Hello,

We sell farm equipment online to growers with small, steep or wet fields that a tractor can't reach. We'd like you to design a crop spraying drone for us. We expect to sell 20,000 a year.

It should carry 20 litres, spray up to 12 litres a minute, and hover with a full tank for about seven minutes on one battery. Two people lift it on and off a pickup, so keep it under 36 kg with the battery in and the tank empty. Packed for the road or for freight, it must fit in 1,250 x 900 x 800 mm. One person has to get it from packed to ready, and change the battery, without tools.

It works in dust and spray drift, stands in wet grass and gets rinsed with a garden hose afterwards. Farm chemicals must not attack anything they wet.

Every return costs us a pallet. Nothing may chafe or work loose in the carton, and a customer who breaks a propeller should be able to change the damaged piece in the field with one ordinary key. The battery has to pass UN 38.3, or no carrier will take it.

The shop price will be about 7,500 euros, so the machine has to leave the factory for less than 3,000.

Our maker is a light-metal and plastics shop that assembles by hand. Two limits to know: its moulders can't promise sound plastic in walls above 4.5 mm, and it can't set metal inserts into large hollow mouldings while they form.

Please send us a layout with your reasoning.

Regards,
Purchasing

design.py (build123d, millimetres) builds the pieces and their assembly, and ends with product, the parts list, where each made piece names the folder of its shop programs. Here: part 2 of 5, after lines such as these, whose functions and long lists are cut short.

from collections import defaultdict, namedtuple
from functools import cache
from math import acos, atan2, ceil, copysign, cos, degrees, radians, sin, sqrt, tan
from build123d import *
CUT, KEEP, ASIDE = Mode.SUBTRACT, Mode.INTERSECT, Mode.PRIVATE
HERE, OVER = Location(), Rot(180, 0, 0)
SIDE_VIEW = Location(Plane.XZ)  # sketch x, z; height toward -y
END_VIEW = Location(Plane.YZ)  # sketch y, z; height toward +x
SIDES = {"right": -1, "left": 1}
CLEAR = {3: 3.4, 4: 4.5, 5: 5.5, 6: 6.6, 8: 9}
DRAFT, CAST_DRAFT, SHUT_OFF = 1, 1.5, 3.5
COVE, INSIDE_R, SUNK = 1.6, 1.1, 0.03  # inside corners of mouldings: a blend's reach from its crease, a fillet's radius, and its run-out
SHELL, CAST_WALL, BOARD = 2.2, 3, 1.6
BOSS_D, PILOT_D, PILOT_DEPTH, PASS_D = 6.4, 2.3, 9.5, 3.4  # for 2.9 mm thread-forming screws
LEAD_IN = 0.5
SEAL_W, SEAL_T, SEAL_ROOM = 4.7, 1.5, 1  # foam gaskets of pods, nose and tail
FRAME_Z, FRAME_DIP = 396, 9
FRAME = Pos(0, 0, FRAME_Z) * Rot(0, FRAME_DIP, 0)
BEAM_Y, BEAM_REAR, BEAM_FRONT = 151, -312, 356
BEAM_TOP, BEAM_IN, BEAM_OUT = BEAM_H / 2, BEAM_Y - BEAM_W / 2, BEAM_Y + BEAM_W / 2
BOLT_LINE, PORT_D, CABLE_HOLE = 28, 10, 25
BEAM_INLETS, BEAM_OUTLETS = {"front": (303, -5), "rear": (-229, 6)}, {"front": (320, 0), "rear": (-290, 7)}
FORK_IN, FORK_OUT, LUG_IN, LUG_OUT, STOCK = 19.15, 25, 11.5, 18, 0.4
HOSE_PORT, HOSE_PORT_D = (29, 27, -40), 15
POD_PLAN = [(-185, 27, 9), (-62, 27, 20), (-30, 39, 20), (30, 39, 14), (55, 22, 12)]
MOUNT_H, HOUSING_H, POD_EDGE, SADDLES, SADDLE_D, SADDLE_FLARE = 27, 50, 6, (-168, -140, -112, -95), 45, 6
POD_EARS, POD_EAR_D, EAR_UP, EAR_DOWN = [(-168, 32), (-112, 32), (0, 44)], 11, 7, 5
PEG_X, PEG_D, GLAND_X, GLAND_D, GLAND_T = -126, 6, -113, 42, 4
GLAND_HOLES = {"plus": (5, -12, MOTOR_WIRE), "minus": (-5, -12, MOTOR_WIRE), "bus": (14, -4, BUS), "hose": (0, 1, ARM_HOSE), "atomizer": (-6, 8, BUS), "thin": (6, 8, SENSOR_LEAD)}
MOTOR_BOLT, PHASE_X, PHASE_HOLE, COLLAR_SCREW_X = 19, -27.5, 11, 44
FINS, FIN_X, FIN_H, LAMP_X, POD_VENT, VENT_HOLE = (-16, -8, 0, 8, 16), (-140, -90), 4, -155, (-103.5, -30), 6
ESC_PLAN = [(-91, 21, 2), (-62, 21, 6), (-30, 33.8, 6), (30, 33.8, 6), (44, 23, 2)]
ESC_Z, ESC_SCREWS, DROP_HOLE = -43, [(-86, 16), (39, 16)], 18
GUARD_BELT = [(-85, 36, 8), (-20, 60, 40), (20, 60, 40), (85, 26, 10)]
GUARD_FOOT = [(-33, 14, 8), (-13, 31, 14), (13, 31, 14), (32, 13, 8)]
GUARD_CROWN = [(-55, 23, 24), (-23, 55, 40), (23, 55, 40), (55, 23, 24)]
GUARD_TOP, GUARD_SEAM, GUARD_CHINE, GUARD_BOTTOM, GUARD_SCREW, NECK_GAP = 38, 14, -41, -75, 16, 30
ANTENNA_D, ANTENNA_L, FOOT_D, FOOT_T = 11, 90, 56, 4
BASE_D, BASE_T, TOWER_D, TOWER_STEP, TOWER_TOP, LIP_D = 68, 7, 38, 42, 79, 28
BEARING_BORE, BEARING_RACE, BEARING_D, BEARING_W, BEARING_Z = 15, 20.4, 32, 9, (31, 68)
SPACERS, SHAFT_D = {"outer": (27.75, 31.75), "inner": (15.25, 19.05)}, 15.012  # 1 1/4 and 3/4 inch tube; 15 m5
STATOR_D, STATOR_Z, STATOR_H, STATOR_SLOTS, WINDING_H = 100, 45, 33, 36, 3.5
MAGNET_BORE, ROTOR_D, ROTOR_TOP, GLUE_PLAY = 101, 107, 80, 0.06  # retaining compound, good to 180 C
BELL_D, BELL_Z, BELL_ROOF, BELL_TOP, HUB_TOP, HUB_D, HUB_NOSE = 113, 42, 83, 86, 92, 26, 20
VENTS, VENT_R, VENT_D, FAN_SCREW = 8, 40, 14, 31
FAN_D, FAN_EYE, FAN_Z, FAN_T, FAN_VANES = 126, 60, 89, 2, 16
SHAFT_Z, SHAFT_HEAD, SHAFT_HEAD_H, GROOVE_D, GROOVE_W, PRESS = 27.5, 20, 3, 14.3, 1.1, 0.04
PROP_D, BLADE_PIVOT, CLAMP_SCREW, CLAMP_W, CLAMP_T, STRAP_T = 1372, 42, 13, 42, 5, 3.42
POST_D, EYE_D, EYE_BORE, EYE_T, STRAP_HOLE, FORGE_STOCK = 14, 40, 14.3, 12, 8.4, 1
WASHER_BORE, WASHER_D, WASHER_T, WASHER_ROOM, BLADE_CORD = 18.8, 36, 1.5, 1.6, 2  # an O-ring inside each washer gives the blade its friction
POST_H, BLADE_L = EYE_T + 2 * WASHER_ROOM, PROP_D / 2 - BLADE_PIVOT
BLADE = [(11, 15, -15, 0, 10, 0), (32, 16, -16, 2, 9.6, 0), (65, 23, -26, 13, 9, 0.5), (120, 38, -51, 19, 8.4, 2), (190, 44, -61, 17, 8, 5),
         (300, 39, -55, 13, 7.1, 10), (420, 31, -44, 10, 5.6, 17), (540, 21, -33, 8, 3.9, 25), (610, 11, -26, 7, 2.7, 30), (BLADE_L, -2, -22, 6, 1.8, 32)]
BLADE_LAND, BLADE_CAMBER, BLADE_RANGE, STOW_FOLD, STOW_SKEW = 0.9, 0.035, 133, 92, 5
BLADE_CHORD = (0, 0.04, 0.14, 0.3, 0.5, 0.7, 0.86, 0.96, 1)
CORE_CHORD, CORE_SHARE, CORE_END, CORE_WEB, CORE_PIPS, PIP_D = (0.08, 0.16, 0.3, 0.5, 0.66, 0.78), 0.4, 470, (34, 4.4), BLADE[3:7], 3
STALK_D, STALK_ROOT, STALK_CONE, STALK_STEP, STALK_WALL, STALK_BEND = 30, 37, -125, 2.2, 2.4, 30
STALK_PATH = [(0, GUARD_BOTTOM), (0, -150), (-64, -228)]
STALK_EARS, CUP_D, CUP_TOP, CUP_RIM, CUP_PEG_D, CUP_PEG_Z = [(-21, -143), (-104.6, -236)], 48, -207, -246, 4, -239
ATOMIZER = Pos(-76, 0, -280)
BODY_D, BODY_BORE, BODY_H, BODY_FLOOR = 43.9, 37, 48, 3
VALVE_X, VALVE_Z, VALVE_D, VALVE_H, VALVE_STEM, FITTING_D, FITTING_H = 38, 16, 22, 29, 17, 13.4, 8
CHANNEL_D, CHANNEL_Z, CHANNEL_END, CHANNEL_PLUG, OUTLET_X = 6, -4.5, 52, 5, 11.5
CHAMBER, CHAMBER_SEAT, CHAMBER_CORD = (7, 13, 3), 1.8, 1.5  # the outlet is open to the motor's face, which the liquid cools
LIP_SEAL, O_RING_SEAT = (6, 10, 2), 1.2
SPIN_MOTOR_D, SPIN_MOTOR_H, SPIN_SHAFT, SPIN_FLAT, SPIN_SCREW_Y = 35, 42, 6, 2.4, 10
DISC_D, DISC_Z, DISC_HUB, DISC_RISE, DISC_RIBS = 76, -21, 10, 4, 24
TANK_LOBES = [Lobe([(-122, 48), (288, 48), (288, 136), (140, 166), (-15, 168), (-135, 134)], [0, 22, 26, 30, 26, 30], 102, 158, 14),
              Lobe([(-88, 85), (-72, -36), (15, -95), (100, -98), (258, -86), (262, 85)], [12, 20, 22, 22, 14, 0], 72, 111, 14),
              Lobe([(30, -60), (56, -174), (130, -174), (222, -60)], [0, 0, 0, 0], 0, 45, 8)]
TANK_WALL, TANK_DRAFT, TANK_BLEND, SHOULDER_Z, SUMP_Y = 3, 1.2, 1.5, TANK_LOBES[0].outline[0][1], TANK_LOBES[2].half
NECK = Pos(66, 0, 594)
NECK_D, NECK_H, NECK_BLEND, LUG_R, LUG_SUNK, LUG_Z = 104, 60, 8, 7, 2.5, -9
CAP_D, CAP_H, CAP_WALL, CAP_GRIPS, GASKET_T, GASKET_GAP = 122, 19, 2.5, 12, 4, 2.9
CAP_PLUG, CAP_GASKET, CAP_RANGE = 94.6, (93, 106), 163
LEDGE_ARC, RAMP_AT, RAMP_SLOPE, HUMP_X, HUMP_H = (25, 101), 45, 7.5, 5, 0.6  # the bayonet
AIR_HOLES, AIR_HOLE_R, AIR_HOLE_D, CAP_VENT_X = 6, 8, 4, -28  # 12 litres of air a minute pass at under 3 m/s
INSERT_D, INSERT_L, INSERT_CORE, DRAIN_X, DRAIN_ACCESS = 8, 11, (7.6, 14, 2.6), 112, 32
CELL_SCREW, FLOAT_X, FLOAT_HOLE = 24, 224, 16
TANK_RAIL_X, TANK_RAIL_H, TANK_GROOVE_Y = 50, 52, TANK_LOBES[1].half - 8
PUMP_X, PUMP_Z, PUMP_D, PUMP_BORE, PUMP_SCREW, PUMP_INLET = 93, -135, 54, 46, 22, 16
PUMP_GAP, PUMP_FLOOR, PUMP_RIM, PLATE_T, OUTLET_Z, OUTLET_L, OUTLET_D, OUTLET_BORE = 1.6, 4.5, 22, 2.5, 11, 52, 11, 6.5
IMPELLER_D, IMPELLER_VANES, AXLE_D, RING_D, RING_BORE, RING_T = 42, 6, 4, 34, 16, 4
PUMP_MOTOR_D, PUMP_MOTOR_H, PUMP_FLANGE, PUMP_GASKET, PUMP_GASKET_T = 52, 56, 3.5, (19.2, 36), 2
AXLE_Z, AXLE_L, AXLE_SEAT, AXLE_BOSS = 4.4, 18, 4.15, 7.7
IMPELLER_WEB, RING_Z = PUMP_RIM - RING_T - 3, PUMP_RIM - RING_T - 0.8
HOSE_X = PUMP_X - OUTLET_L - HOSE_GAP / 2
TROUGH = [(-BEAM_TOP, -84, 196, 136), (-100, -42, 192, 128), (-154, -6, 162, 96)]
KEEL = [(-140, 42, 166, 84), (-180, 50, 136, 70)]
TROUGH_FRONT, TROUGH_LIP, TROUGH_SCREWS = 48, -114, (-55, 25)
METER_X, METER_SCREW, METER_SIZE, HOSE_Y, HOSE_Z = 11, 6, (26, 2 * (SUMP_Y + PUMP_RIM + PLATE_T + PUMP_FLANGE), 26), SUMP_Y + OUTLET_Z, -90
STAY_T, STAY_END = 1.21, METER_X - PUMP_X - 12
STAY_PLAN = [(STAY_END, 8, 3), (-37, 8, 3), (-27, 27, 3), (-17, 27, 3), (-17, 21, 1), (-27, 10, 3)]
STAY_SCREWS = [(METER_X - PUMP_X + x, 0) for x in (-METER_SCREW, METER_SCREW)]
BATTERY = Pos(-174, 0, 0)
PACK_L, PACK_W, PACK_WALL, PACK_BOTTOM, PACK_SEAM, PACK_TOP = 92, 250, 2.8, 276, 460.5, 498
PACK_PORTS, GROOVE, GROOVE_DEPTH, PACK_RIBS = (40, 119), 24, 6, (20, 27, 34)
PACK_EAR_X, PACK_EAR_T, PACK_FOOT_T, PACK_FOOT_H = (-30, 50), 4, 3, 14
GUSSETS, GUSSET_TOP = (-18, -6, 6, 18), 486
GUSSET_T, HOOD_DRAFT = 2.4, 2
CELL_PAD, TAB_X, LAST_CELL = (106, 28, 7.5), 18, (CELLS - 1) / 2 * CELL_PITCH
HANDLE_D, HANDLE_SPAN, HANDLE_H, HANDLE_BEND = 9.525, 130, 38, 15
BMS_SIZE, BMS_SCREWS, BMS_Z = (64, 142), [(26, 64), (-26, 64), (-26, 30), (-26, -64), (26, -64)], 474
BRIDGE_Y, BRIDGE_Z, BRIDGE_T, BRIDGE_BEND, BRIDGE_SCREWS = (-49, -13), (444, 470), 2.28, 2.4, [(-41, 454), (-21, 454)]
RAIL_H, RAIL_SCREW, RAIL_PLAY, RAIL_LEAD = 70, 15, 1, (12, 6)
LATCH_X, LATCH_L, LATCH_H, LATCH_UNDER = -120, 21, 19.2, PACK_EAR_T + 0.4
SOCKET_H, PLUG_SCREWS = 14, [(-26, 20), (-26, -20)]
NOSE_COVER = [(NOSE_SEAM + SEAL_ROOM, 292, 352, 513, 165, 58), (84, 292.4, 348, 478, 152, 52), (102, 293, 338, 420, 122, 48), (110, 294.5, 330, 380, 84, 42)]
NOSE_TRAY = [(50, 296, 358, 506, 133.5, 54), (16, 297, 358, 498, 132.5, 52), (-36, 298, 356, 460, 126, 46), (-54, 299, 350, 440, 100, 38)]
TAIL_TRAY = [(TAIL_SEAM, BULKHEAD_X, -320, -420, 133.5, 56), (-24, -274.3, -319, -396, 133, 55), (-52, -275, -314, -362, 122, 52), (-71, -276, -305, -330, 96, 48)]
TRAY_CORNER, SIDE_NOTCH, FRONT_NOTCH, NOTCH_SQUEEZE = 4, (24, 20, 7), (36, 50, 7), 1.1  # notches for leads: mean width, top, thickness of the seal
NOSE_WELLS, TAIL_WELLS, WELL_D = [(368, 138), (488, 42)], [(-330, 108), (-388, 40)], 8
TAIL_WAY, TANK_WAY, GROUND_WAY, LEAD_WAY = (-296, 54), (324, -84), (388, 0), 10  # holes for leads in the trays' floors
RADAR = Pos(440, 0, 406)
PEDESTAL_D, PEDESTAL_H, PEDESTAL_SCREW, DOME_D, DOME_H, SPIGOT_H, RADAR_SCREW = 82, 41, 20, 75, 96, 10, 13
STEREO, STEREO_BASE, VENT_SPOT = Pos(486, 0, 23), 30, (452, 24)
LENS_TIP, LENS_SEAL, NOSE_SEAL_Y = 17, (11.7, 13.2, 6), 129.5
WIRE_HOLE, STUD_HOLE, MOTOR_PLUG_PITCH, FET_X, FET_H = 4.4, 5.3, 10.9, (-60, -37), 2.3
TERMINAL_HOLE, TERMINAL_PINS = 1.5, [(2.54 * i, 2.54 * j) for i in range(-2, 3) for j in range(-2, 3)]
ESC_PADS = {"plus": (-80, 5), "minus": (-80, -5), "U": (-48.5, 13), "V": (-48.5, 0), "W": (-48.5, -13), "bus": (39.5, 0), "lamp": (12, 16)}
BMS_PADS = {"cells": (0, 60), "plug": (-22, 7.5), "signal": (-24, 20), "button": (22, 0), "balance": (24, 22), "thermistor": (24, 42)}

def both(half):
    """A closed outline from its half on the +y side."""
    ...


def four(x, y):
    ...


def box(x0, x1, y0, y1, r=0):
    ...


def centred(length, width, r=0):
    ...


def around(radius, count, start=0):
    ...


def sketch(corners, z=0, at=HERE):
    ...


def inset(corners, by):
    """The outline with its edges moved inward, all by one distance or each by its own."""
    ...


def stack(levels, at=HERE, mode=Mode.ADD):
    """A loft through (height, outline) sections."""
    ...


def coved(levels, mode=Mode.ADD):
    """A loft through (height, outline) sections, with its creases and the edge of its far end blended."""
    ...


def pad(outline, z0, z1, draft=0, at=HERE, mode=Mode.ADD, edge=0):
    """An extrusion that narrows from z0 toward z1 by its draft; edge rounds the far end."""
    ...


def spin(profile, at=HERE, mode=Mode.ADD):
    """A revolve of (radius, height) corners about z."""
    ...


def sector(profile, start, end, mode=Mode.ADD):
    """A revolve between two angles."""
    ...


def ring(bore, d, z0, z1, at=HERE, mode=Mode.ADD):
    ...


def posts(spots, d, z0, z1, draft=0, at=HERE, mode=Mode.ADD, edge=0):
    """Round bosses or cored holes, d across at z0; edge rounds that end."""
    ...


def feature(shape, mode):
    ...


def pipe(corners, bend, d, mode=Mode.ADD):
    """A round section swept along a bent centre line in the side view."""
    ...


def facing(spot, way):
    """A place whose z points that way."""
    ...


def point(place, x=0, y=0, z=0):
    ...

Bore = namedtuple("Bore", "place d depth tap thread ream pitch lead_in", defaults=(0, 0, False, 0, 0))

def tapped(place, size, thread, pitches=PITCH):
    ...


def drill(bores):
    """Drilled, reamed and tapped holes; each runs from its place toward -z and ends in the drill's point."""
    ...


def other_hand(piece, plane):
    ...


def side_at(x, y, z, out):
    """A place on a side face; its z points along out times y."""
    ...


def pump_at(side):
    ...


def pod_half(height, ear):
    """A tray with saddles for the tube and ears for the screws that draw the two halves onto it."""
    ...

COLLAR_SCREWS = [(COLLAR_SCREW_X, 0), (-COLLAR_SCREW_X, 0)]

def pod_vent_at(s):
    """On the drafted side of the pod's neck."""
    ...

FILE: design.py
def housing_bores():
    return [*(tapped(Pos(x, y, ESC_Z), 3, 8) for x, y in both(ESC_SCREWS)), *(Bore(pod_vent_at(s), VENT_HOLE, CAST_WALL + 1) for s in SIDES.values()),
            *(tapped(Pos(x, y, GUARD_BOTTOM + SHELL) * OVER, 3, 12) for x, y in four(GUARD_SCREW, GUARD_SCREW)), tapped(Pos(LAMP_X, 0, -HOUSING_H) * OVER, 6, CAST_WALL + 2)]


def make_controller_housing(machined=True):
    floor = CAST_WALL - HOUSING_H
    with BuildPart() as p:
        add(pod_half(-HOUSING_H, EAR_DOWN))
        pad(box(SADDLES[0] - 8, SADDLES[-1] + 8, -4, 4), -20, floor + 6, 3, mode=CUT)  # way for the lamp's lead
        for y in FINS:
            pad(box(*FIN_X, y - 1.4, y + 1.4, 1), 0.5 - HOUSING_H, -HOUSING_H - FIN_H, 4)
        posts(both(ESC_SCREWS), 6.5, ESC_Z, floor - 1, -3)
        posts(four(GUARD_SCREW, GUARD_SCREW), 6, GUARD_BOTTOM + SHELL, 1 - HOUSING_H, -CAST_DRAFT)
        posts([(0, 0)], DROP_HOLE, -HOUSING_H, floor, -3, mode=CUT)
        posts(both(POD_EARS), CLEAR[4], -EAR_DOWN, 0, -2, mode=CUT)
        if machined:
            drill(housing_bores())
    return p.part


def neck_notch(z, mode=CUT):
    """Where mount and housing leave the guard."""
    return pad(box(-100, -45, -NECK_GAP, NECK_GAP, 6), GUARD_SEAM, z, SHUT_OFF, mode=mode, edge=1)


def make_pod_bowl():
    belt, foot = both(GUARD_BELT), both(GUARD_FOOT)
    with BuildPart() as p:
        stack([(GUARD_SEAM, belt), (GUARD_CHINE, inset(belt, 1.5)), (GUARD_BOTTOM, foot)])
        coved([(GUARD_SEAM, inset(belt, SHELL)), (GUARD_CHINE + 1, inset(belt, 1.5 + SHELL)), (GUARD_BOTTOM + SHELL, inset(foot, 1))], mode=CUT)
        neck_notch(-HOUSING_H - 1)
        posts(four(GUARD_SCREW, GUARD_SCREW), CLEAR[3], GUARD_BOTTOM, GUARD_BOTTOM + SHELL, mode=CUT)
        posts([(0, 0)], DROP_HOLE, GUARD_BOTTOM, GUARD_BOTTOM + SHELL, mode=CUT)
    return p.part


def make_pod_collar():
    belt, crown, under = both(GUARD_BELT), both(GUARD_CROWN), GUARD_TOP - SHELL
    with BuildPart() as p:
        stack([(GUARD_SEAM, belt), (GUARD_SEAM + 3, inset(belt, 0.1)), (GUARD_TOP, crown)])
        coved([(GUARD_SEAM, inset(belt, SHELL)), (GUARD_SEAM + 2.2, inset(belt, SHELL + 0.1)), (under, inset(crown, 1.5))], mode=CUT)
        neck_notch(MOUNT_H + 0.6)
        posts([(0, 0)], BASE_D + 3, under, GUARD_TOP, mode=CUT)
        posts(COLLAR_SCREWS, CLEAR[3], under, GUARD_TOP, mode=CUT)
    return p.part


def make_pod_gasket():
    """Its two ends press on the tube."""
    plan, mouth = both(POD_PLAN), POD_PLAN[0][1] - SEAL_W
    with BuildPart() as p:
        pad(plan, 0, SEAL_T)
        pad(both([(POD_PLAN[0][0], mouth), *inset(plan, SEAL_W)[1:len(POD_PLAN)]]), 0, SEAL_T, mode=CUT)
    return p.part


def gland_holes(end):
    return [hole for name, hole in GLAND_HOLES.items() if end == "rear" or name not in ("hose", "atomizer")]


def cable_gland(end):
    """Shuts the tube's end and grips the leads, so that folding doesn't pull at their plugs."""
    with BuildPart() as p:
        ring(0, GLAND_D, 0, GLAND_T)
        for y, z, d in gland_holes(end):  # a knife cut from each hole to the rim lets a finished lead in
            posts([(y, z)], d, 0, GLAND_T, mode=CUT)
    return p.part


def make_cable_gland():
    return cable_gland("rear")


def make_cable_gland_front():
    return cable_gland("front")


def board(outline, screws):
    pad(outline, 0, BOARD)
    posts(screws, 3.2, 0, BOARD, mode=CUT)


def terminal_holes(spot):
    """For the pins of a pair of press-fit terminals."""
    for x, y in both([spot]):
        posts(TERMINAL_PINS, TERMINAL_HOLE, 0, BOARD, at=Pos(x, y), mode=CUT)


def make_speed_controller():
    with BuildPart() as p:
        board(both(ESC_PLAN), both(ESC_SCREWS))
        posts([(0, 0)], DROP_HOLE - 2, 0, BOARD, mode=CUT)
        posts([ESC_PADS[name] for name in ("plus", "minus", *"UVW")], WIRE_HOLE, 0, BOARD, mode=CUT)
    return p.part


# ---------------------------------------------------------------- motor and propeller

BEARING_TOP = BEARING_Z[1] + BEARING_W


def motor_base_bores():
    return [*(tapped(Pos(x, y, MOUNT_H) * OVER, 5, BASE_T + 2) for x, y in four(MOTOR_BOLT, MOTOR_BOLT)), Bore(Pos(PHASE_X, 0, MOUNT_H) * OVER, PHASE_HOLE, BASE_T + 1)]


def make_motor_base(machined=True):
    """Foot and tower: the stator sits outside the tower, the bearings inside it under a lip."""
    foot, c = MOUNT_H + BASE_T, LEAD_IN
    outside = [(BASE_D / 2, MOUNT_H), (BASE_D / 2 - 0.3, foot), (TOWER_STEP / 2 + 0.3, foot, 0.6), (TOWER_STEP / 2, STATOR_Z)]
    with BuildPart() as p:
        if machined:
            spin([*outside, (TOWER_D / 2, STATOR_Z), (TOWER_D / 2, TOWER_TOP - c), (TOWER_D / 2 - c, TOWER_TOP), (LIP_D / 2, TOWER_TOP), (LIP_D / 2, BEARING_TOP),
                  (BEARING_D / 2, BEARING_TOP), (BEARING_D / 2, MOUNT_H + c), (BEARING_D / 2 + c, MOUNT_H)])
            drill(motor_base_bores())
        else:
            spin([*outside, (TOWER_STEP / 2 - 0.1, STATOR_Z + STOCK), (TOWER_D / 2 + 0.8, STATOR_Z + STOCK), (TOWER_D / 2 + 0.3, TOWER_TOP + STOCK), (LIP_D / 2 - 0.6, TOWER_TOP + STOCK),
                  (LIP_D / 2 - 0.4, BEARING_TOP - STOCK), (BEARING_D / 2 - 0.9, BEARING_TOP - STOCK), (BEARING_D / 2 - 0.3, MOUNT_H - STOCK), (BASE_D / 2, MOUNT_H - STOCK)])
    return p.part


def spacer(rings):
    with BuildPart() as p:
        ring(*SPACERS[rings], BEARING_Z[0] + BEARING_W, BEARING_Z[1])
    return p.part


def make_bearing_spacer():
    return spacer("outer")


def make_inner_spacer():
    """Carries the press's force from one inner ring to the other, and on to the anvil, as the shaft goes in."""
    return spacer("inner")


def bell_bores():
    return [*(tapped(Pos(x, y, HUB_TOP), 5, HUB_TOP - BELL_ROOF + 2) for x, y in four(CLAMP_SCREW, CLAMP_SCREW)),
            *(tapped(Pos(x, y, BELL_TOP), 3, BELL_TOP - BELL_ROOF + 1) for x, y in four(FAN_SCREW, FAN_SCREW))]


def make_motor_bell(machined=True):
    r, c, bore = ROTOR_D / 2, LEAD_IN, BEARING_BORE / 2
    nose, flange = (BEARING_TOP, HUB_TOP) if machined else (BEARING_TOP - STOCK, HUB_TOP + STOCK)
    top = [(BELL_D / 2, BELL_Z), (BELL_D / 2 - 0.8, BELL_TOP, 3), (HUB_D / 2 + 0.2, BELL_TOP), (HUB_D / 2, flange)]
    roof = [(HUB_NOSE / 2, nose), (HUB_NOSE / 2 + 1.5, BELL_ROOF, 1), (r - 2, BELL_ROOF, 1), (r - 1.8, ROTOR_TOP)]
    with BuildPart() as p:
        if machined:
            spin([*top, (bore, HUB_TOP), (bore, BEARING_TOP), *roof, (r, ROTOR_TOP), (r, BELL_Z + c), (r + c, BELL_Z)])
        else:
            spin([*top, (bore - 0.7, flange), (bore - 0.3, nose), *roof, (r - 1.75, ROTOR_TOP - STOCK), (r - 0.9, ROTOR_TOP - STOCK), (r - 0.3, BELL_Z)])
        posts(four(CLAMP_SCREW, CLAMP_SCREW), 12, flange, BELL_TOP - 1, -3)
        posts(around(VENT_R, VENTS, 180 / VENTS), VENT_D, BELL_ROOF, BELL_TOP, -3, mode=CUT)
        if machined:
            drill(bell_bores())
        else:
            posts(four(CLAMP_SCREW, CLAMP_SCREW), 3.8, flange, BELL_ROOF, 2, mode=CUT)
    return p.part


def make_motor_shaft():
    """Pressed into the bell and both bearings; its head centres the blade clamp. Groove for DIN 471 15."""
    r, tight, head, top, c = SHAFT_D / 2, (BEARING_BORE + PRESS) / 2, SHAFT_HEAD / 2 - 0.02, HUB_TOP + SHAFT_HEAD_H, LEAD_IN
    with BuildPart() as p:
        spin([(0, SHAFT_Z), (r - c, SHAFT_Z), (r, SHAFT_Z + c), (r, BEARING_TOP), (tight, BEARING_TOP + 1), (tight, HUB_TOP), (head, HUB_TOP), (head, top - c), (head - c, top), (0, top)])
        ring(GROOVE_D, SHAFT_HEAD, BEARING_Z[0] - GROOVE_W, BEARING_Z[0], mode=CUT)
    return p.part


def make_cooling_cover():
    """A brim with radial vanes, which draw air up through the windings."""
    with BuildPart() as p:
        spin([(FAN_EYE / 2, FAN_Z), (FAN_D / 2, FAN_Z), (FAN_D / 2 - 0.1, FAN_Z + FAN_T, 0.8), (FAN_EYE / 2 + 0.1, FAN_Z + FAN_T)])
        vane = pad(box(VENT_R + VENT_D / 2 + 2, FAN_D / 2 - 3, -0.7, 0.7), FAN_Z, BELL_TOP + 0.2, 2, mode=ASIDE)
        with PolarLocations(0, FAN_VANES, 180 / FAN_VANES):
            add(vane)
        posts(four(FAN_SCREW, FAN_SCREW), 7.4, FAN_Z, BELL_TOP, 2)
        posts(four(FAN_SCREW, FAN_SCREW), CLEAR[3], BELL_TOP, FAN_Z + FAN_T, mode=CUT)
    return p.part


BLADE_POSTS = [(BLADE_PIVOT, 0), (-BLADE_PIVOT, 0)]
CLAMP_PLAN = centred(2 * BLADE_PIVOT + EYE_D, CLAMP_W, 18)
STRAP_PLAN = centred(2 * BLADE_PIVOT + WASHER_D + 2, WASHER_D + 2, WASHER_D / 2)


def make_blade_clamp(machined=True):
    """A forged bar with a post for each blade."""
    stock = 0 if machined else FORGE_STOCK
    with BuildPart() as p:
        pad(inset(CLAMP_PLAN, -stock * tan(radians(5))), -stock, CLAMP_T + stock, 5)
        if machined:
            posts(BLADE_POSTS, POST_D, CLAMP_T, CLAMP_T + POST_H)
            chamfer(p.edges().group_by(Axis.Z)[-1], LEAD_IN)
            posts([(0, 0)], SHAFT_HEAD, 0, CLAMP_T, mode=CUT)
            posts(four(CLAMP_SCREW, CLAMP_SCREW), CLEAR[5], 0, CLAMP_T, mode=CUT)
            posts(BLADE_POSTS, 8, 0, CLAMP_T + POST_H, mode=CUT)
        else:
            posts(BLADE_POSTS, POST_D + 3, CLAMP_T + POST_H + stock, CLAMP_T, -5)
            fillet(p.edges().filter_by(GeomType.CIRCLE).filter_by(lambda e: e.is_closed), 2)
    return p.part


def make_clamp_strap():
    with BuildPart() as p:
        pad(STRAP_PLAN, 0, STRAP_T)
        posts(BLADE_POSTS, STRAP_HOLE, 0, STRAP_T, mode=CUT)
        posts([(0, 0)], SHAFT_HEAD, 0, STRAP_T, mode=CUT)
    return p.part


def make_blade_washer():
    with BuildPart() as p:
        ring(WASHER_BORE, WASHER_D, 0, WASHER_T)
    return p.part


def blade_line(station, skin, chord=BLADE_CHORD):
    """Points from leading to trailing edge on the back (skin 1), the face (-1) or the mean line (0)."""
    x, lead, trail, pitch, thick, rise = station
    foil, spots = min(x / BLADE[3][0], 1), []
    for t in chord:
        y = lead + (trail - lead) * t
        full = foil * 2.6 * sqrt(t) * (1 - t) + (1 - foil) * 2 * sqrt(t * (1 - t))
        mean = rise + y * tan(radians(pitch)) + foil ** 2 * BLADE_CAMBER * (lead - trail) * 4 * t * (1 - t)
        spots.append(Vector(x, y, mean + skin * (BLADE_LAND + (thick - BLADE_LAND) * full) / 2))
    return spots


def blade_section(station, share=1, chord=BLADE_CHORD):
    back, face = blade_line(station, share, chord), blade_line(station, -share, chord)
    curves = [Edge.make_spline(spots, parameters=list(range(len(spots)))) for spots in (back, face[::-1])]
    return Face(Wire([curves[0], Edge.make_line(back[-1], face[-1]), curves[1], Edge.make_line(face[0], back[0])]))


@cache
def whole_blade():
    with BuildPart() as p:
        loft([blade_section(station) for station in BLADE])
        spin([(0, -EYE_T / 2), (EYE_D / 2 - 0.2, -EYE_T / 2), (EYE_D / 2, -1), (EYE_D / 2, 1), (EYE_D / 2 - 0.2, EYE_T / 2), (0, EYE_T / 2)], Rot(0, 0, 180))
        posts([(0, 0)], EYE_BORE, -EYE_T / 2, EYE_T / 2, -0.5, mode=CUT)
    return p.part


@cache
def blade_core_room():
    """The core, with its pips running on past the skin."""
    d, t = CORE_WEB
    with BuildPart() as p:
        loft([blade_section(station, CORE_SHARE, CORE_CHORD) for station in BLADE])
        split(bisect_by=Plane.YZ.offset(CORE_END), keep=Keep.BOTTOM)
        spin(both([(0, t / 2), (d / 2 - 0.1, t / 2), (d / 2, 1)]), Rot(0, 0, 180))
        split(bisect_by=Plane.YZ.offset(0.4 - d / 2))  # a flat for the gate
        for station in CORE_PIPS:  # they centre the core in the second mould
            (spot,) = blade_line(station, 0, [0.4])
            for s in (-1, 1):
                posts([(0, 0)], PIP_D, 0, s * EYE_T / 2, 2, Pos(spot))
    return p.part


@cache
def make_blade_core_ccw():
    with BuildPart() as p:
        add(whole_blade())
        add(blade_core_room(), mode=KEEP)
    return p.part


def make_blade_core_cw():
    return other_hand(make_blade_core_ccw(), Plane.XZ)


@cache
def make_blade_ccw():
    with BuildPart() as p:
        add(whole_blade())
        add(blade_core_room(), mode=CUT)
    return p.part


def make_blade_cw():
    return other_hand(make_blade_ccw(), Plane.XZ)


# ---------------------------------------------------------------- stalk and atomizer

CUP = Pos(ATOMIZER.position.X, 0, 0) * Rot(0, 0, 180)


def stalk_body(wall):
    """Pipe, stepped root and the atomizer's cap; with a wall, the room inside them."""
    past = 1 if wall else 0
    with BuildPart() as p:
        pipe([(0, STALK_CONE), *STALK_PATH[1:]], STALK_BEND, STALK_D - 2 * wall)
        spin([(0, GUARD_BOTTOM + past), (STALK_ROOT / 2 - wall, GUARD_BOTTOM + past), (STALK_D / 2 + STALK_STEP - wall, STALK_CONE + 1.5 * STALK_STEP),
              (STALK_D / 2 - wall, STALK_CONE), (0, STALK_CONE)], Rot(0, 0, 90))
        spin([(0, CUP_RIM - past), (CUP_D / 2 - wall, CUP_RIM - past), (CUP_D / 2 - wall, CUP_TOP - 2 - wall, 14 - wall), (0, CUP_TOP + 1 - wall)], CUP)
    return p.part


def hose_window(mode=CUT):
    return posts([(ATOMIZER.position.X + VALVE_X, 0)], 14, -232, -200, mode=mode)[0]


def stalk_bores(s):
    return [Bore(Pos(x, s * GUARD_SCREW, GUARD_BOTTOM), CLEAR[3], FOOT_T + 0.5) for x in (-GUARD_SCREW, GUARD_SCREW)]


def stalk_half(s, machined=True):
    above = lambda z, mode: pad(box(-150, 50, z, 0), 0, -s * 50, 0.6, SIDE_VIEW, mode)
    with BuildPart() as p:
        add(stalk_body(0))
        add(ring(0, FOOT_D, STALK_CONE, GUARD_BOTTOM, Rot(0, 0, 90), ASIDE) & above(GUARD_BOTTOM - FOOT_T - GUARD_SCREW * tan(radians(0.6)), ASIDE))
        for ear in STALK_EARS:
            pad(centred(13, 11, 4), 0, -s * SHELL, 0.6, SIDE_VIEW * Pos(*ear) * Pos(1.5, 0))
        if s > 0:
            posts(STALK_EARS, BOSS_D + 0.6, 0, -8, 2, SIDE_VIEW)
        add(stalk_body(STALK_WALL), mode=CUT)
        hose_window()
        above(CUP_RIM, KEEP)
        posts([(0, 0)], CUP_PEG_D - 0.1, 1, -2.8, DRAFT, ATOMIZER * peg_at(s))  # keys the atomizer in its cap
        posts(STALK_EARS, PILOT_D if s > 0 else PASS_D, 0, -s * 8, at=SIDE_VIEW, mode=CUT)
        if machined:
            drill(stalk_bores(s))
    return p.part


def peg_at(s):
    return side_at(0, s * BODY_D / 2, CUP_PEG_Z - ATOMIZER.position.Z, s)


def make_stalk_left():
    return stalk_half(1)


def make_stalk_right():
    return stalk_half(-1)


CHANNEL = facing((CHANNEL_END, 0, CHANNEL_Z), (1, 0, 0))


def atomizer_bores():
    """Seats of the valve and of the cap's pegs."""
    return [Bore(Pos(VALVE_X, 0, VALVE_Z), 6.8, VALVE_STEM + 6.8, 8, VALVE_STEM + 4.8), *(Bore(peg_at(s), CUP_PEG_D, 4.5) for s in (-1, 1))]


def liquid_channel(past=0, mode=CUT):
    """From under the valve to the outlet over the disc."""
    return posts([(0, 0)], CHANNEL_D - 0.1, OUTLET_X - CHANNEL_END, past, -0.55, CHANNEL, mode)[0]


def make_atomizer_housing(machined=True):
    half = CHANNEL_D / 2 + 2.6
    under, chamber, outlet = CHANNEL_Z - half, centred(*CHAMBER), Pos(OUTLET_X, 0)
    with BuildPart() as p:
        posts([(0, 0)], BODY_D, 0, BODY_H, 0.55)
        for top, boss, boss_top in ((1.2, 16.6, VALVE_Z), (under, 13, under - 2.4)):
            pad(box(OUTLET_X, CHANNEL_END, -half, half, 1), 0, top, DRAFT)
            posts([(VALVE_X, 0)], boss, 0, boss_top, DRAFT)
        pad(inset(chamber, -SHELL), 0, under, DRAFT, outlet)
        posts([(0, 0)], BODY_BORE, BODY_FLOOR, BODY_H, -0.55, mode=CUT, edge=(BODY_BORE - SPIN_MOTOR_D) / 2)
        posts([(0, 0)], SPIN_SHAFT + 0.6, 0, BODY_FLOOR, mode=CUT)
        posts([(0, 0)], LIP_SEAL[1], BODY_FLOOR - LIP_SEAL[2], BODY_FLOOR, mode=CUT)
        posts(both([(0, SPIN_SCREW_Y)]), CLEAR[3], 0, BODY_FLOOR, mode=CUT)
        pad(chamber, BODY_FLOOR - O_RING_SEAT, under, -0.55, outlet, CUT)
        pad(inset(chamber, -CHAMBER_SEAT), BODY_FLOOR - O_RING_SEAT, BODY_FLOOR, at=outlet, mode=CUT)  # seat of the 11 x 1.5 O-ring
        posts([(VALVE_X, 0)], 6.2, VALVE_Z, CHANNEL_Z + 1, DRAFT, mode=CUT)
        posts([(VALVE_X, 0)], 11.8, VALVE_Z - O_RING_SEAT, VALVE_Z, mode=CUT)  # seat of the 8 x 1.5 O-ring
        liquid_channel()
        if machined:
            drill(atomizer_bores())
    return p.part


def make_channel_plug():
    """Welded ultrasonically into the channel's mouth."""
    with BuildPart() as p:
        add(CHANNEL.inverse() * liquid_channel(mode=ASIDE))
        split(bisect_by=Plane.XY.offset(-CHANNEL_PLUG))
        posts([(0, 0)], 3.2, 0, 1.8 - CHANNEL_PLUG, 2, mode=CUT)
    return p.part


def flatted(d, flat, z0, z1, draft=0, mode=Mode.ADD):
    return feature(posts([(0, 0)], d, z0, z1, draft, mode=ASIDE)[0] & pad(box(-d, flat, -d, d), z0, z1, draft, mode=ASIDE), mode)


def make_atomizer_disc():
    """A well round the hub, and ribs that comb the film into threads."""
    r = DISC_D / 2
    with BuildPart() as p:
        spin([(0, 0), (18, 0), (24, DISC_RISE), (r, DISC_RISE), (r, DISC_RISE + 1.6), (23.4, DISC_RISE + 1.6), (17.6, 2), (5.6, 2), (5.4, DISC_HUB), (0, DISC_HUB)])
        rib = pad(box(25, r - 1, -0.5, 0.5), DISC_RISE + 1.6, DISC_RISE + 3, 2, mode=ASIDE)
        with PolarLocations(0, DISC_RIBS):
            add(rib)
        flatted(SPIN_SHAFT + 0.1, SPIN_FLAT + 0.05, 2, DISC_HUB, -0.55, CUT)
        posts([(0, 0)], CLEAR[3], 0, 2, mode=CUT)
    return p.part


# ---------------------------------------------------------------- tank and pumps

def tank_lobe(lobe, wall):
    """A faceted body, drafted from the middle and chamfered toward its sides, with all edges rounded."""
    core, half, slope = inset(lobe.outline, lobe.edge), lobe.half - lobe.edge, tan(radians(TANK_DRAFT))
    corners = [(x, s * y, z) for y in {0, lobe.knee, half} for s in (-1, 1) for x, z, _ in inset(core, [y * slope + c * (y == half) for c in lobe.chamfers])]
    facets = ConvexPolyhedron(corners, mode=ASIDE).solid().clean()
    return FRAME * facets.offset_3d([], lobe.edge - wall, kind=Kind.ARC)


def creases(body):
    faces = defaultdict(list)
    for face in body.faces():
        for edge in face.edges():
            faces[edge].append(face)
    return [e for e, pair in faces.items() if len(pair) == 2 and e.length > 0.01 and pair[0].normal_at(e @ 0.5).get_angle(pair[1].normal_at(e @ 0.5)) > 20]


def tank_groove(s, wall):
    """Open downward; a rail on each side beam runs in it and keeps the tank on its weighing cells."""
    w = GROOVE / 2 + 2.2 + wall
    at = FRAME * Pos(TANK_RAIL_X, 0, 0) * SIDE_VIEW
    return pad(box(-w, w, -130, TANK_RAIL_H / 2 + 8 + wall, 7 + wall), s * (TANK_LOBES[1].half + 2), s * (TANK_GROOVE_Y - wall), 8, at, ASIDE, 3 + wall)


@cache
def tank_body(wall, top=0):
    with BuildPart() as p:
        add(tank_lobe(TANK_LOBES[0], wall))
        lugs = [NECK * side_at(0, s * (NECK_D / 2 - LUG_SUNK), LUG_Z, s) * Solid.make_sphere(LUG_R - wall) for s in (-1, 1)]
        neck = ring(0, NECK_D - 2 * wall, -NECK_H, top, NECK, ASIDE)
        for body in [*(tank_lobe(lobe, wall) for lobe in TANK_LOBES[1:]), neck, *lugs]:
            add(body)
            fillet([e for e in creases(p.part) if e.center().Z < NECK.position.Z - 1], (NECK_BLEND if body is neck else TANK_BLEND) + wall)
        add([tank_groove(s, wall) for s in (-1, 1)], mode=CUT)
        fillet([e for e in creases(p.part) if e.center().Z < NECK.position.Z - 1], TANK_WALL + 2 - wall)
    return p.part


def float_seat():
    """On the tank's front floor, in the frame."""
    (x0, z0), (x1, z1) = TANK_LOBES[1].outline[3:5]
    return facing((FLOAT_X, 0, z0 + (z1 - z0) * (FLOAT_X - x0) / (x1 - x0)), (z1 - z0, 0, x0 - x1))


DRAIN = FRAME * Pos(DRAIN_X, 0, TANK_LOBES[2].outline[1][1]) * OVER


def insert_seats():
    return [FRAME * pump_at(side) * Pos(*spot) for side in SIDES for spot in PUMP_SCREWS]


def tank_bores():
    return [*(Bore(FRAME * pump_at(side), PUMP_INLET, TANK_WALL + 2) for side in SIDES), *(Bore(at, FLOAT_HOLE, TANK_WALL + 2) for at in (FRAME * float_seat(), DRAIN)),
            *(Bore(at, INSERT_D, INSERT_L + 1) for at in insert_seats())]


def insert_bosses(wall):
    """Pins in the mould core blind pockets for the pumps' inserts, which are pressed in hot from outside instead of moulded in"""
    d, depth, end = INSERT_CORE
    return [spin([(0, 1), (d / 2 + wall, 1), (d / 2 + wall, -depth - wall, end + wall), (0, -depth - wall)], at, ASIDE) for at in insert_seats()]


def make_tank():
    with BuildPart() as p:
        add(tank_body(0))
        add(tank_body(TANK_WALL, 1) - insert_bosses(TANK_WALL), mode=CUT)
        add(insert_bosses(0), mode=CUT)
        drill(tank_bores())
    return p.part

def cap_windows(mode=CUT):
    """Above each ledge, for the steel that forms it; the inner side and both ends lean, as that steel shuts off there."""
    r, top = CAP_D / 2 - CAP_WALL, GASKET_GAP + CAP_WALL + 1
    slot = [(LEDGE_R - 0.1, -CAP_H), (r + 0.1, -CAP_H), (r + 0.4, top), (LEDGE_R - 0.1 - (top + CAP_H) * tan(radians(SHUT_OFF)), top)]
    window = sector(slot, LEDGE_ARC[0] - 5, LEDGE_ARC[1] + 5, ASIDE)
    for end, s in zip(LEDGE_ARC, (-1, 1)):
        window = window.split(Plane(Pos(0, 0, -CAP_H) * Rot(0, 0, end + s) * Rot(-s * (90 + SHUT_OFF), 0, 0)), Keep.BOTTOM)
    return [feature(turn * window, mode) for turn in (HERE, Rot(0, 0, 180))]


LEDGE_R = NECK_D / 2 + 1
LEDGE_Z = LUG_Z - sqrt(LUG_R ** 2 - (LUG_SUNK + 1) ** 2)


def make_tank_cap():
    top, r = GASKET_GAP + CAP_WALL, CAP_D / 2
    with BuildPart() as p:
        spin([(0, top), (r - 0.6, top, 4), (r, -CAP_H), (r - CAP_WALL, -CAP_H), (r - CAP_WALL - 0.5, GASKET_GAP, 1.5), (0, GASKET_GAP)])
        grip = pad(box(r - 1.6, r + 2.5, -1.5, 1.5, 0.8), -CAP_H, 0, DRAFT, mode=ASIDE)
        with PolarLocations(0, CAP_GRIPS):
            add(grip)
        plug = CAP_PLUG / 2
        spin([(plug, GASKET_GAP), (plug - 0.05, -2), (plug - 0.8, -6), (plug - 1.8, -6), (plug - 2, GASKET_GAP)])  # holds the gasket and runs in the neck
        cap_windows()
        ledge = sector([(LEDGE_R - 0.05, -CAP_H), (r - 1, -CAP_H), (r - 1, LEDGE_Z), (LEDGE_R, LEDGE_Z)], *LEDGE_ARC, ASIDE)
        for turn in (HERE, Rot(0, 0, 180)):  # the lug climbs the ramp, clicks over the hump and meets the stop
            add(turn * ledge.split(Plane(Pos(0, 0, LEDGE_Z) * Rot(0, 0, RAMP_AT) * Rot(RAMP_SLOPE, 0, 0)), Keep.BOTTOM))
            pad([(HUMP_X - 2, LEDGE_Z), (HUMP_X, LEDGE_Z + HUMP_H), (HUMP_X + 4, LEDGE_Z)], -LEDGE_R, 2 - r, at=turn * SIDE_VIEW)
            pad(box(-9.5, LEDGE_Z - LUG_Z, LEDGE_R, r - 2, 0.2), LEDGE_Z, LUG_Z + 3, 0.55, turn)
        posts([(0, 0), *around(AIR_HOLE_R, AIR_HOLES)], AIR_HOLE_D, GASKET_GAP, top, mode=CUT)
        posts([(CAP_VENT_X, 0)], 6.3, GASKET_GAP, top, mode=CUT)
    return p.part


def make_cap_gasket():
    with BuildPart() as p:
        ring(*CAP_GASKET, 0, GASKET_T)
    return p.part


PUMP_SCREWS = four(PUMP_SCREW, PUMP_SCREW)
OUTLET = Pos(0, 0, OUTLET_Z) * Rot(0, -90, 0)


def outlet_bore(past=0, mode=CUT):
    return posts([(0, 0)], OUTLET_BORE, PUMP_BORE / 2 - 2, OUTLET_L + past, -0.6, OUTLET, mode)[0]


def barb(start, end, at):
    """For the 10 x 14 hose."""
    r = OUTLET_D / 2
    spin([(0, start), (r - 0.5, start), (r - 0.5, end - 4), (r + 0.1, end - 3.5), (r - 0.7, end), (0, end)], at)


def make_pump_housing():
    with BuildPart() as p:
        for body_end, boss_end in ((PUMP_GAP, 0), (PUMP_RIM, PUMP_RIM)):
            posts([(0, 0)], PUMP_D, OUTLET_Z, body_end, DRAFT)
            posts(PUMP_SCREWS, 10.4, OUTLET_Z, boss_end, DRAFT)
        barb(20, OUTLET_L, OUTLET)
        posts([(0, 0)], PUMP_BORE, PUMP_FLOOR, PUMP_RIM, -DRAFT, mode=CUT, edge=COVE)
        posts([(0, 0)], PUMP_BORE + 4.6, PUMP_RIM - O_RING_SEAT, PUMP_RIM, mode=CUT)  # seat of the 47 x 1.5 O-ring
        posts([(0, 0)], PUMP_GASKET[0] - 0.1, 0.4, PUMP_GAP)  # centres the gasket
        posts([(0, 0)], PUMP_INLET, 0, PUMP_FLOOR, mode=CUT)
        pad(centred(2.2, PUMP_INLET + 1), PUMP_GAP, PUMP_FLOOR)  # a bridge over the inlet carries the axle's front end
        posts([(0, 0)], 7.6, PUMP_GAP, AXLE_BOSS, DRAFT)
        posts([(0, 0)], AXLE_SEAT, AXLE_Z, 9, mode=CUT)
        posts(PUMP_SCREWS, CLEAR[4], 0, PUMP_RIM, -0.5, mode=CUT)
        outlet_bore()
    return p.part


def pump_flange(z0, z1):
    posts([(0, 0)], PUMP_D, z0, z1)
    posts(PUMP_SCREWS, 10.4, z0, z1)
    posts(PUMP_SCREWS, CLEAR[4], z0, z1, mode=CUT)


def make_pump_partition():
    """The closed wall between the two halves of the magnetic coupling; its boss holds the impeller's axle."""
    with BuildPart() as p:
        pump_flange(PUMP_RIM, PUMP_RIM + PLATE_T)
        posts([(0, 0)], 8.4, PUMP_RIM, RING_Z + 1.1, DRAFT)
        posts([(0, 0)], AXLE_SEAT, RING_Z, AXLE_Z + AXLE_L + 0.1, mode=CUT)
    return p.part


def make_impeller():
    """Moulded round the rim of its magnet. At rest the magnet pulls the hub against the rear thrust washer; at speed the liquid pushes it against the front one."""
    back, web, low, bore = RING_Z + RING_T, IMPELLER_WEB, PUMP_FLOOR + 0.6, AXLE_D / 2 + 0.1
    with BuildPart() as p:
        spin([(bore, 9), (4.2, 9), (4.4, web), (IMPELLER_D / 2, web), (IMPELLER_D / 2, RING_Z), (RING_D / 2 + 2, RING_Z), (RING_D / 2 + 1.8, back),
              (RING_D / 2 - 4, back), (RING_D / 2 - 4, RING_Z), (bore, RING_Z)])
        add(make_impeller_magnet(), mode=CUT)
        vane = pad([(6.5, -0.9), (14, -2.2, 12), (19, -7.6), (19.8, -6.2), (14.8, -0.5, 14), (6.5, 0.9)], web, low, DRAFT, mode=ASIDE)
        with PolarLocations(0, IMPELLER_VANES):
            add(vane)
    return p.part


def make_pump_gasket():
    with BuildPart() as p:
        ring(*PUMP_GASKET, 0, PUMP_GASKET_T)
    return p.part


def make_meter_bracket():
    """A fork under a pump's two rear screws; its tail carries the flow meter."""
    seat = PUMP_FACE + PUMP_FLANGE
    with BuildPart() as p:
        pad(both(STAY_PLAN), seat, seat + STAY_T)
        posts([*PUMP_SCREWS[1:3], *STAY_SCREWS], CLEAR[4], seat, seat + STAY_T, mode=CUT)
    return p.part


def trough_body(rows, wall):
    last = len(rows) - 1
    levels = [(z + wall * (1 if k == last else 0.2 * k), inset(box(x0, x1, -y, y, 14), wall * (0.6 if k == last else 1.1))) for k, (z, x0, x1, y) in enumerate(rows)]
    return stack(levels, mode=ASIDE)


def guard_openings(mode=CUT):
    """The low front, with a notch for each pump, and a window under each pump's hose."""
    r, low = PUMP_D / 2 + 3, PUMP_Z - PUMP_D / 2 - 3
    lean = (TROUGH_LIP - low) * tan(radians(SHUT_OFF))
    step = [(TROUGH_FRONT - 8, -BEAM_TOP), (TROUGH_FRONT + 6, TROUGH_LIP, 5), (PUMP_X - r - lean, TROUGH_LIP), (PUMP_X - r, low, 6), (PUMP_X + r, low, 6),
            (PUMP_X + r + lean, TROUGH_LIP), (240, TROUGH_LIP), (240, -BEAM_TOP)]
    windows = [box(HOSE_X - 15, HOSE_X + 22, s * (HOSE_Y - 21), s * (HOSE_Y + 21), 6) for s in (-1, 1)]
    return [pad(step, -220, 220, at=SIDE_VIEW, mode=mode), *(pad(window, PUMP_Z, KEEL[-1][0], SHUT_OFF, mode=mode) for window in windows)]


def guard_bores():
    """For the two hoses, in the rear wall."""
    return [Bore(facing((TROUGH[1][1] - 14, y, HOSE_Z), (-1, 0, 0)), HOSE_PORT_D, 17) for y in (-HOSE_Y, HOSE_Y)]


def make_meter_guard(machined=True):
    """A trough under the tank for the flow meter, with a keel round the sump."""
    wall = 2.5
    with BuildPart() as p:
        add([trough_body(TROUGH, 0), trough_body(KEEL, 0)])
        pad(box(TROUGH_SCREWS[0] - 12, TROUGH_FRONT, 2 - BEAM_OUT, BEAM_OUT - 2, 6), -BEAM_TOP, -BEAM_TOP - 3)
        add(trough_body(TROUGH, wall), mode=CUT)
        add(trough_body(KEEL, wall), mode=CUT)
        guard_openings()
        posts([(DRAIN_X, 0)], DRAIN_ACCESS, KEEL[-1][0], KEEL[-1][0] + wall, mode=CUT)
        posts([(x, y) for x in TROUGH_SCREWS for y in (-BEAM_Y, BEAM_Y)], CLEAR[4], -BEAM_TOP, -BEAM_TOP - 3, mode=CUT)
        if machined:
            drill(guard_bores())
    return p.part


# ---------------------------------------------------------------- battery

def pack_outline(ribs=()):
    """The pack from above, with a groove for the rail in each narrow side."""
    x, y, g = PACK_L / 2, PACK_W / 2, GROOVE / 2
    half = [(g, y - GROOVE_DEPTH, 0.5), (g, y, 2.2), *(c for at in ribs for c in [(at - 1.4, y), (at - 0.8, y + 1.8), (at + 0.8, y + 1.8), (at + 1.4, y)]), (x, y, 6)]
    return both([*((-c[0], *c[1:]) for c in reversed(half)), *half])


def battery_section():
    with BuildSketch() as s:
        add(sketch(pack_outline(PACK_RIBS)))
        add(sketch(inset(pack_outline(), PACK_WALL)), mode=CUT)
        with Locations(*four(*PACK_PORTS)):
            Circle(4.6)
            Circle(1.65, mode=CUT)
    return s.sketch.face()


def bridge_screws(s, x=PACK_L / 2):
    return [facing((s * x, y, z), (s, 0, 0)) for y, z in BRIDGE_SCREWS]


def shell_bores():
    return [*(tapped(at, 4, 12) for x, y in four(*PACK_PORTS) for at in (Pos(x, y, PACK_SEAM), Pos(x, y, PACK_BOTTOM) * OVER)),
            *(Bore(at, CLEAR[3], PACK_WALL + 1) for s in (-1, 1) for at in bridge_screws(s))]


def make_battery_shell():
    with BuildPart() as p:
        extrude(Pos(0, 0, PACK_BOTTOM) * battery_section(), PACK_SEAM - PACK_BOTTOM, dir=(0, 0, 1))
        drill(shell_bores())
    return p.part


def make_battery_foot():
    under = PACK_BOTTOM - PACK_FOOT_T
    with BuildPart() as p:
        pad(pack_outline(), PACK_BOTTOM, under - 4, DRAFT)
        pad(inset(pack_outline(), 2.1), under - 4, under, DRAFT, mode=CUT)
        for y in (-75, -25, 25, 75):
            pad(box(1 - PACK_L / 2, PACK_L / 2 - 1, y - 0.9, y + 0.9), under, under - 3.5, DRAFT)
        posts(four(*PACK_PORTS), 11.8, PACK_BOTTOM, PACK_BOTTOM - PACK_FOOT_H, 0.6)
        posts(four(*PACK_PORTS), 8, under, PACK_BOTTOM - PACK_FOOT_H, -0.6, mode=CUT)
        posts(four(*PACK_PORTS), CLEAR[4], under, PACK_BOTTOM, mode=CUT)
    return p.part


HANDLE_FEET = [(0, HANDLE_SPAN / 2), (0, -HANDLE_SPAN / 2)]
BUTTON, PLUG_WAY = BMS_PADS["button"], box(-36, -15.5, -14, 14, 3)
BRIDGE_X = PACK_L / 2 - PACK_WALL


def ear_sections(low, high, past=0):
    """Level at the lid and sloped on the beam; low and high count from the ear's underside, past from its edges."""
    beam = lambda x: FRAME_Z + BEAM_TOP / cos(radians(FRAME_DIP)) - (BATTERY.position.X + x) * tan(radians(FRAME_DIP))
    rear, ribbed = PACK_EAR_X[0] - past, GUSSETS[-1] + 6
    outline = lambda front: [(rear, low), (ribbed, low), (front + past, low), (front + past, high), (ribbed, high), (rear, high)]
    level = [(x, PACK_SEAM + z) for x, z in outline(PACK_PORTS[0] - 1)]
    sloped = [(x, beam(x) + z) for x, z in outline(PACK_EAR_X[1])]
    return [(PACK_W / 2 - 1.5, level), (PACK_W / 2 + 2.5, level), (BEAM_IN - 1, sloped), (BEAM_OUT - 4 + past, sloped)]


def gusset_half(z):
    return GUSSET_T / 2 - (z - PACK_SEAM) * tan(radians(DRAFT))


def gusset_root(at, z, wall):
    """The section of the fillets at both sides of a gusset, sunk a hair into it and the wall; wall gives the wall's face at each x."""
    half, reach = gusset_half(z) - SUNK, INSIDE_R + 0.4
    side = [(half + reach, -1, 0), (half + reach, 0, 0), (half, 0, INSIDE_R), (half, reach, 0)]
    return [(at + x, wall(at + x) + up - SUNK, r) for x, up, r in [*side, *((-x, up, r) for x, up, r in reversed(side))]]


def gusset(at, y):
    """A rib from the hood's wall at y out over the right ear, filleted into both."""
    def wedge(wider):
        sections = [(z, gusset_half(z) + wider, tip) for z, tip in ((PACK_SEAM, BEAM_OUT - 5), (GUSSET_TOP, y))]
        return stack([(z, box(at - half, at + half, 2 - y, -tip)) for z, half, tip in sections], mode=ASIDE)

    def on_ear(section):
        (x0, z0), (x1, z1) = section[-2:]
        top = lambda x: z0 + (z1 - z0) * (x - x0) / (x1 - x0)
        return gusset_root(at, top(at) + INSIDE_R, top)

    on_hood = lambda z: [(x, -out, r) for x, out, r in gusset_root(at, z, lambda _: y - (z - PACK_SEAM) * tan(radians(HOOD_DRAFT)))]
    roots = [stack([(z, on_hood(z)) for z in (PACK_SEAM + 3, GUSSET_TOP + 1)], mode=ASIDE),
             stack([(out, on_ear(section)) for out, section in ear_sections(0, PACK_EAR_T)], SIDE_VIEW, ASIDE)]
    add([wedge(0), *(root & wedge(3) for root in roots)])


def make_battery_lid():
    """A hood on a flange; its two ribbed ears lie on the side beams, ahead of the pack's centre and behind it."""
    x, y, under = PACK_L / 2 - 0.2, PACK_W / 2 - 0.5, PACK_TOP - 3
    hood = both([(-x, y - 21, 8), (21 - x, y, 8), (x - 21, y, 8), (x, y - 21, 8)])

    def hood_on(plate, thickness):
        with BuildPart() as body:
            pad(centred(2 * PACK_L, 2 * PACK_W), PACK_SEAM, PACK_SEAM + thickness)
            pad(hood, PACK_SEAM, PACK_TOP, HOOD_DRAFT, edge=5)
            fillet(body.faces().filter_by(Plane.XY).sort_by(Axis.Z)[1].inner_wires()[0].edges(), INSIDE_R)
            pad(plate, PACK_SEAM, PACK_TOP + 1, mode=KEEP)
        return body.part

    flange, ear_roots = hood_on(centred(PACK_L, PACK_W, 6), 3), hood_on(centred(2 * GUSSETS[-1], PACK_W + 2), PACK_EAR_T)
    with BuildPart() as p:
        for at in GUSSETS:
            gusset(at, y)
        stack(ear_sections(-12, PACK_EAR_T / 2), SIDE_VIEW, CUT)
        stack(ear_sections(0, PACK_EAR_T), SIDE_VIEW)
        mirror(about=Plane.XZ)
        add([flange, ear_roots])
        pad(inset(hood, SHELL), PACK_SEAM, under, HOOD_DRAFT, mode=CUT, edge=2.4)
        for spots, end in ((BMS_SCREWS, BMS_Z + BOARD), (PLUG_SCREWS, under - 5)):
            posts(spots, BOSS_D - 0.6, end, under + 1, -0.6)
        posts(BMS_SCREWS, PILOT_D, BMS_Z + BOARD, under - 4, mode=CUT)
        posts(PLUG_SCREWS, PILOT_D, under - 5, PACK_TOP, mode=CUT)
        posts(four(*PACK_PORTS), CLEAR[4], PACK_SEAM, PACK_SEAM + 3, mode=CUT)
        for spots, d in ((HANDLE_FEET, CLEAR[5]), ([BUTTON], 12.4)):
            posts(spots, d, under, PACK_TOP, mode=CUT)
        pad(PLUG_WAY, under, PACK_TOP, mode=CUT)
    return p.part


def bridge_bores():
    return [tapped(at, 3, BRIDGE_T + 1) for s in (-1, 1) for at in bridge_screws(s, BRIDGE_X)]


def make_heat_bridge():
    """Leads the main FETs' heat, 10 W in hover, into the shell."""
    (low, top), t, r = BRIDGE_Z, BRIDGE_T, BRIDGE_BEND
    half = [(BRIDGE_X, top, r + t), (BRIDGE_X, low, 0), (BRIDGE_X - t, low, 0), (BRIDGE_X - t, top - t, r)]
    with BuildPart() as p:
        pad([*half, *((-x, z, bend) for x, z, bend in reversed(half))], -BRIDGE_Y[1], -BRIDGE_Y[0], at=SIDE_VIEW)
        drill(bridge_bores())
    return p.part


HANDLE_PATH = [(-HANDLE_SPAN / 2, 0), (-HANDLE_SPAN / 2, HANDLE_H), (HANDLE_SPAN / 2, HANDLE_H), (HANDLE_SPAN / 2, 0)]


def handle_bores():
    return [tapped(Pos(x, 0, 0) * OVER, 5, 11) for x in (-HANDLE_SPAN / 2, HANDLE_SPAN / 2)]


def make_battery_handle():
    with BuildPart() as p:
        pipe(HANDLE_PATH, HANDLE_BEND, HANDLE_D)
        drill(handle_bores())
    return p.part


def make_cell_pad():
    """Packs the stack of cells in the shell, squeezed by 30 %."""
    with BuildPart() as p:
        pad(centred(*CELL_PAD[:2], 4), 0, CELL_PAD[2])
    return p.part


def make_battery_board():
    with BuildPart() as p:
        board(centred(*BMS_SIZE, 2), BMS_SCREWS)
        posts(both([BMS_PADS["plug"]]), STUD_HOLE, 0, BOARD, mode=CUT)
        terminal_holes(BMS_PADS["cells"])
    return p.part


def rail(height, floor):
    """A hollow tongue whose ends taper both ways, to lead a groove on; floor: the y of that groove's floor."""
    w, h, reach = (GROOVE - RAIL_PLAY) / 2, height / 2, BEAM_IN - floor - RAIL_PLAY
    tongue = both([(-w, h - 8, 3), (3 - w, h, 3), (w - 3, h, 3), (w, h - 8, 3)])
    with BuildPart() as p:
        pad(tongue, 0, reach, 0.6)
        pad([(x, y, 2.4) for x, y, _ in inset(tongue, 2.6)], reach, 3, DRAFT, mode=CUT, edge=1.4)
        for s in (-1, 1):
            pad([(s * (h - RAIL_LEAD[0]), reach), (s * h, reach - RAIL_LEAD[1]), (s * h, reach)], -w, w, at=END_VIEW, mode=CUT)
        posts(both([(0, RAIL_SCREW)]), CLEAR[4], 0, 3, mode=CUT)
    return p.part


def make_battery_rail():
    return rail(RAIL_H, PACK_W / 2 - GROOVE_DEPTH)


def make_tank_rail():
    return rail(TANK_RAIL_H, TANK_GROOVE_Y)


def make_battery_latch():
    """A turn button whose finger lies 9 mm over the lid's ear."""
    under = LATCH_UNDER
    with BuildPart() as p:
        posts([(0, 0)], 13, under, 0, DRAFT)
        posts([(0, 0)], 13, under, LATCH_H, DRAFT)
        pad(box(-LATCH_L, 8, -7.5, 7.5, 5), under, under + 3.5, 2)
        pad(box(2 - LATCH_L, -5, -1.3, 1.3, 0.8), under + 3, LATCH_H - 1, DRAFT)
        posts([(0, 0)], 6.2, 0, LATCH_H, -0.5, mode=CUT)
    return p.part


# ---------------------------------------------------------------- nose and tail

def cover_plan(row):
    _, inner, knee, tip, half, tip_half = row
    return both([(inner, half, TRAY_CORNER if row in TAIL_TRAY else 8), (knee, half, 30), (tip, tip_half, 22)])


def cover_sections(rows, wall):
    up, levels = 1 if rows[-1][0] > rows[0][0] else -1, []
    for k, row in enumerate(rows):
        lift, shrink = (0, 1) if k == 0 else (1, 0.45 if len(rows) > 2 else 1) if k == len(rows) - 1 else (0.55, 1)
        levels.append((row[0] - up * wall * lift, inset(cover_plan(row), wall * shrink)))
    return levels


def cover_body(rows, wall=0):
    """A faceted hood from its rim to its crown, less that much of its wall."""
    return stack(cover_sections(rows, wall), mode=ASIDE)


def cover_room(rows, wall=None):
    """The room inside a hood; a wall that stands in it is filleted at its root."""
    room = coved(cover_sections(rows, SHELL), ASIDE)
    if wall is None:
        return room
    return [part.fillet(INSIDE_R, [e for e in creases(part) if abs(e.center().Z - rows[0][0]) > 1]) for part in (room - wall).solids()]


def screw_wells(rows, spots):
    """Wells from a cover's skin down to the tray's bosses; their feet leave the gasket its room."""
    rim, foot, top = rows[0][0], rows[0][0] - SEAL_ROOM, rows[-1][0] + 1
    for well in posts(spots, WELL_D + 3.6, rim, top, -0.6, mode=ASIDE):
        add(well & cover_body(rows, SHELL / 2))
    posts(spots, WELL_D + 3.6, rim, foot, 3)
    posts(spots, WELL_D, foot + SHELL, top, -0.6, mode=CUT)
    posts(spots, PASS_D, foot, foot + SHELL, mode=CUT)


def tray_bosses(skin, spots, top, depth=PILOT_DEPTH):
    """Bosses that rise from a tray's wall, with pilot holes."""
    for boss in posts(spots, BOSS_D - 0.6, top, top - 70, -0.55, mode=ASIDE):
        add(boss & skin)
    posts(spots, PILOT_D, top, top - depth, mode=CUT)


RADAR_SEAT = FRAME.inverse() * RADAR


def radar_recess(wall):
    with BuildPart() as p:
        posts([(RADAR_SEAT.position.X - 1, 0)], PEDESTAL_D + 2 + 2 * wall, RADAR_SEAT.position.Z - 12, 130, -8)
        split(bisect_by=Plane(RADAR_SEAT * Pos(0, 0, -wall)), keep=Keep.TOP)
        fillet(p.faces().filter_by(GeomType.PLANE).sort_by(Axis.Z)[0].edges(), INSIDE_R + wall)
    return p.part


def make_nose_cover():
    with BuildPart() as p:
        add(cover_body(NOSE_COVER))
        add(cover_room(NOSE_COVER, radar_recess(SHELL)), mode=CUT)
        add(radar_recess(0), mode=CUT)
        screw_wells(NOSE_COVER, both(NOSE_WELLS))
        for spots, d in ((four(PEDESTAL_SCREW, PEDESTAL_SCREW), PASS_D + 0.2), ([(0, 0)], LEAD_WAY)):
            posts([tuple(point(RADAR_SEAT, x, y, -SHELL / 2)) for x, y in spots], d, 62, 90, mode=CUT)
    return p.part


def vent_at(s):
    """On the slanted cheek of the nose tray."""
    x, z = VENT_SPOT
    hits = cover_body(NOSE_TRAY).solid().find_intersection_points(Axis((x, s * BEAM_OUT, z), (0, -s, 0)))
    return facing(*hits[0])


def nose_tray_bores():
    x, z = BEAM_OUTLETS["front"]
    return [*(Bore(side_at(x, s * (BEAM_IN - 3), z, s), CABLE_HOLE, 9) for s in (-1, 1)), *(Bore(vent_at(s), 6.1, 4) for s in (-1, 1)),
            *(Bore(facing(point(STEREO, LENS_TIP, y, 8), (1, 0, 0)), 13, 8) for y in (-STEREO_BASE, STEREO_BASE))]
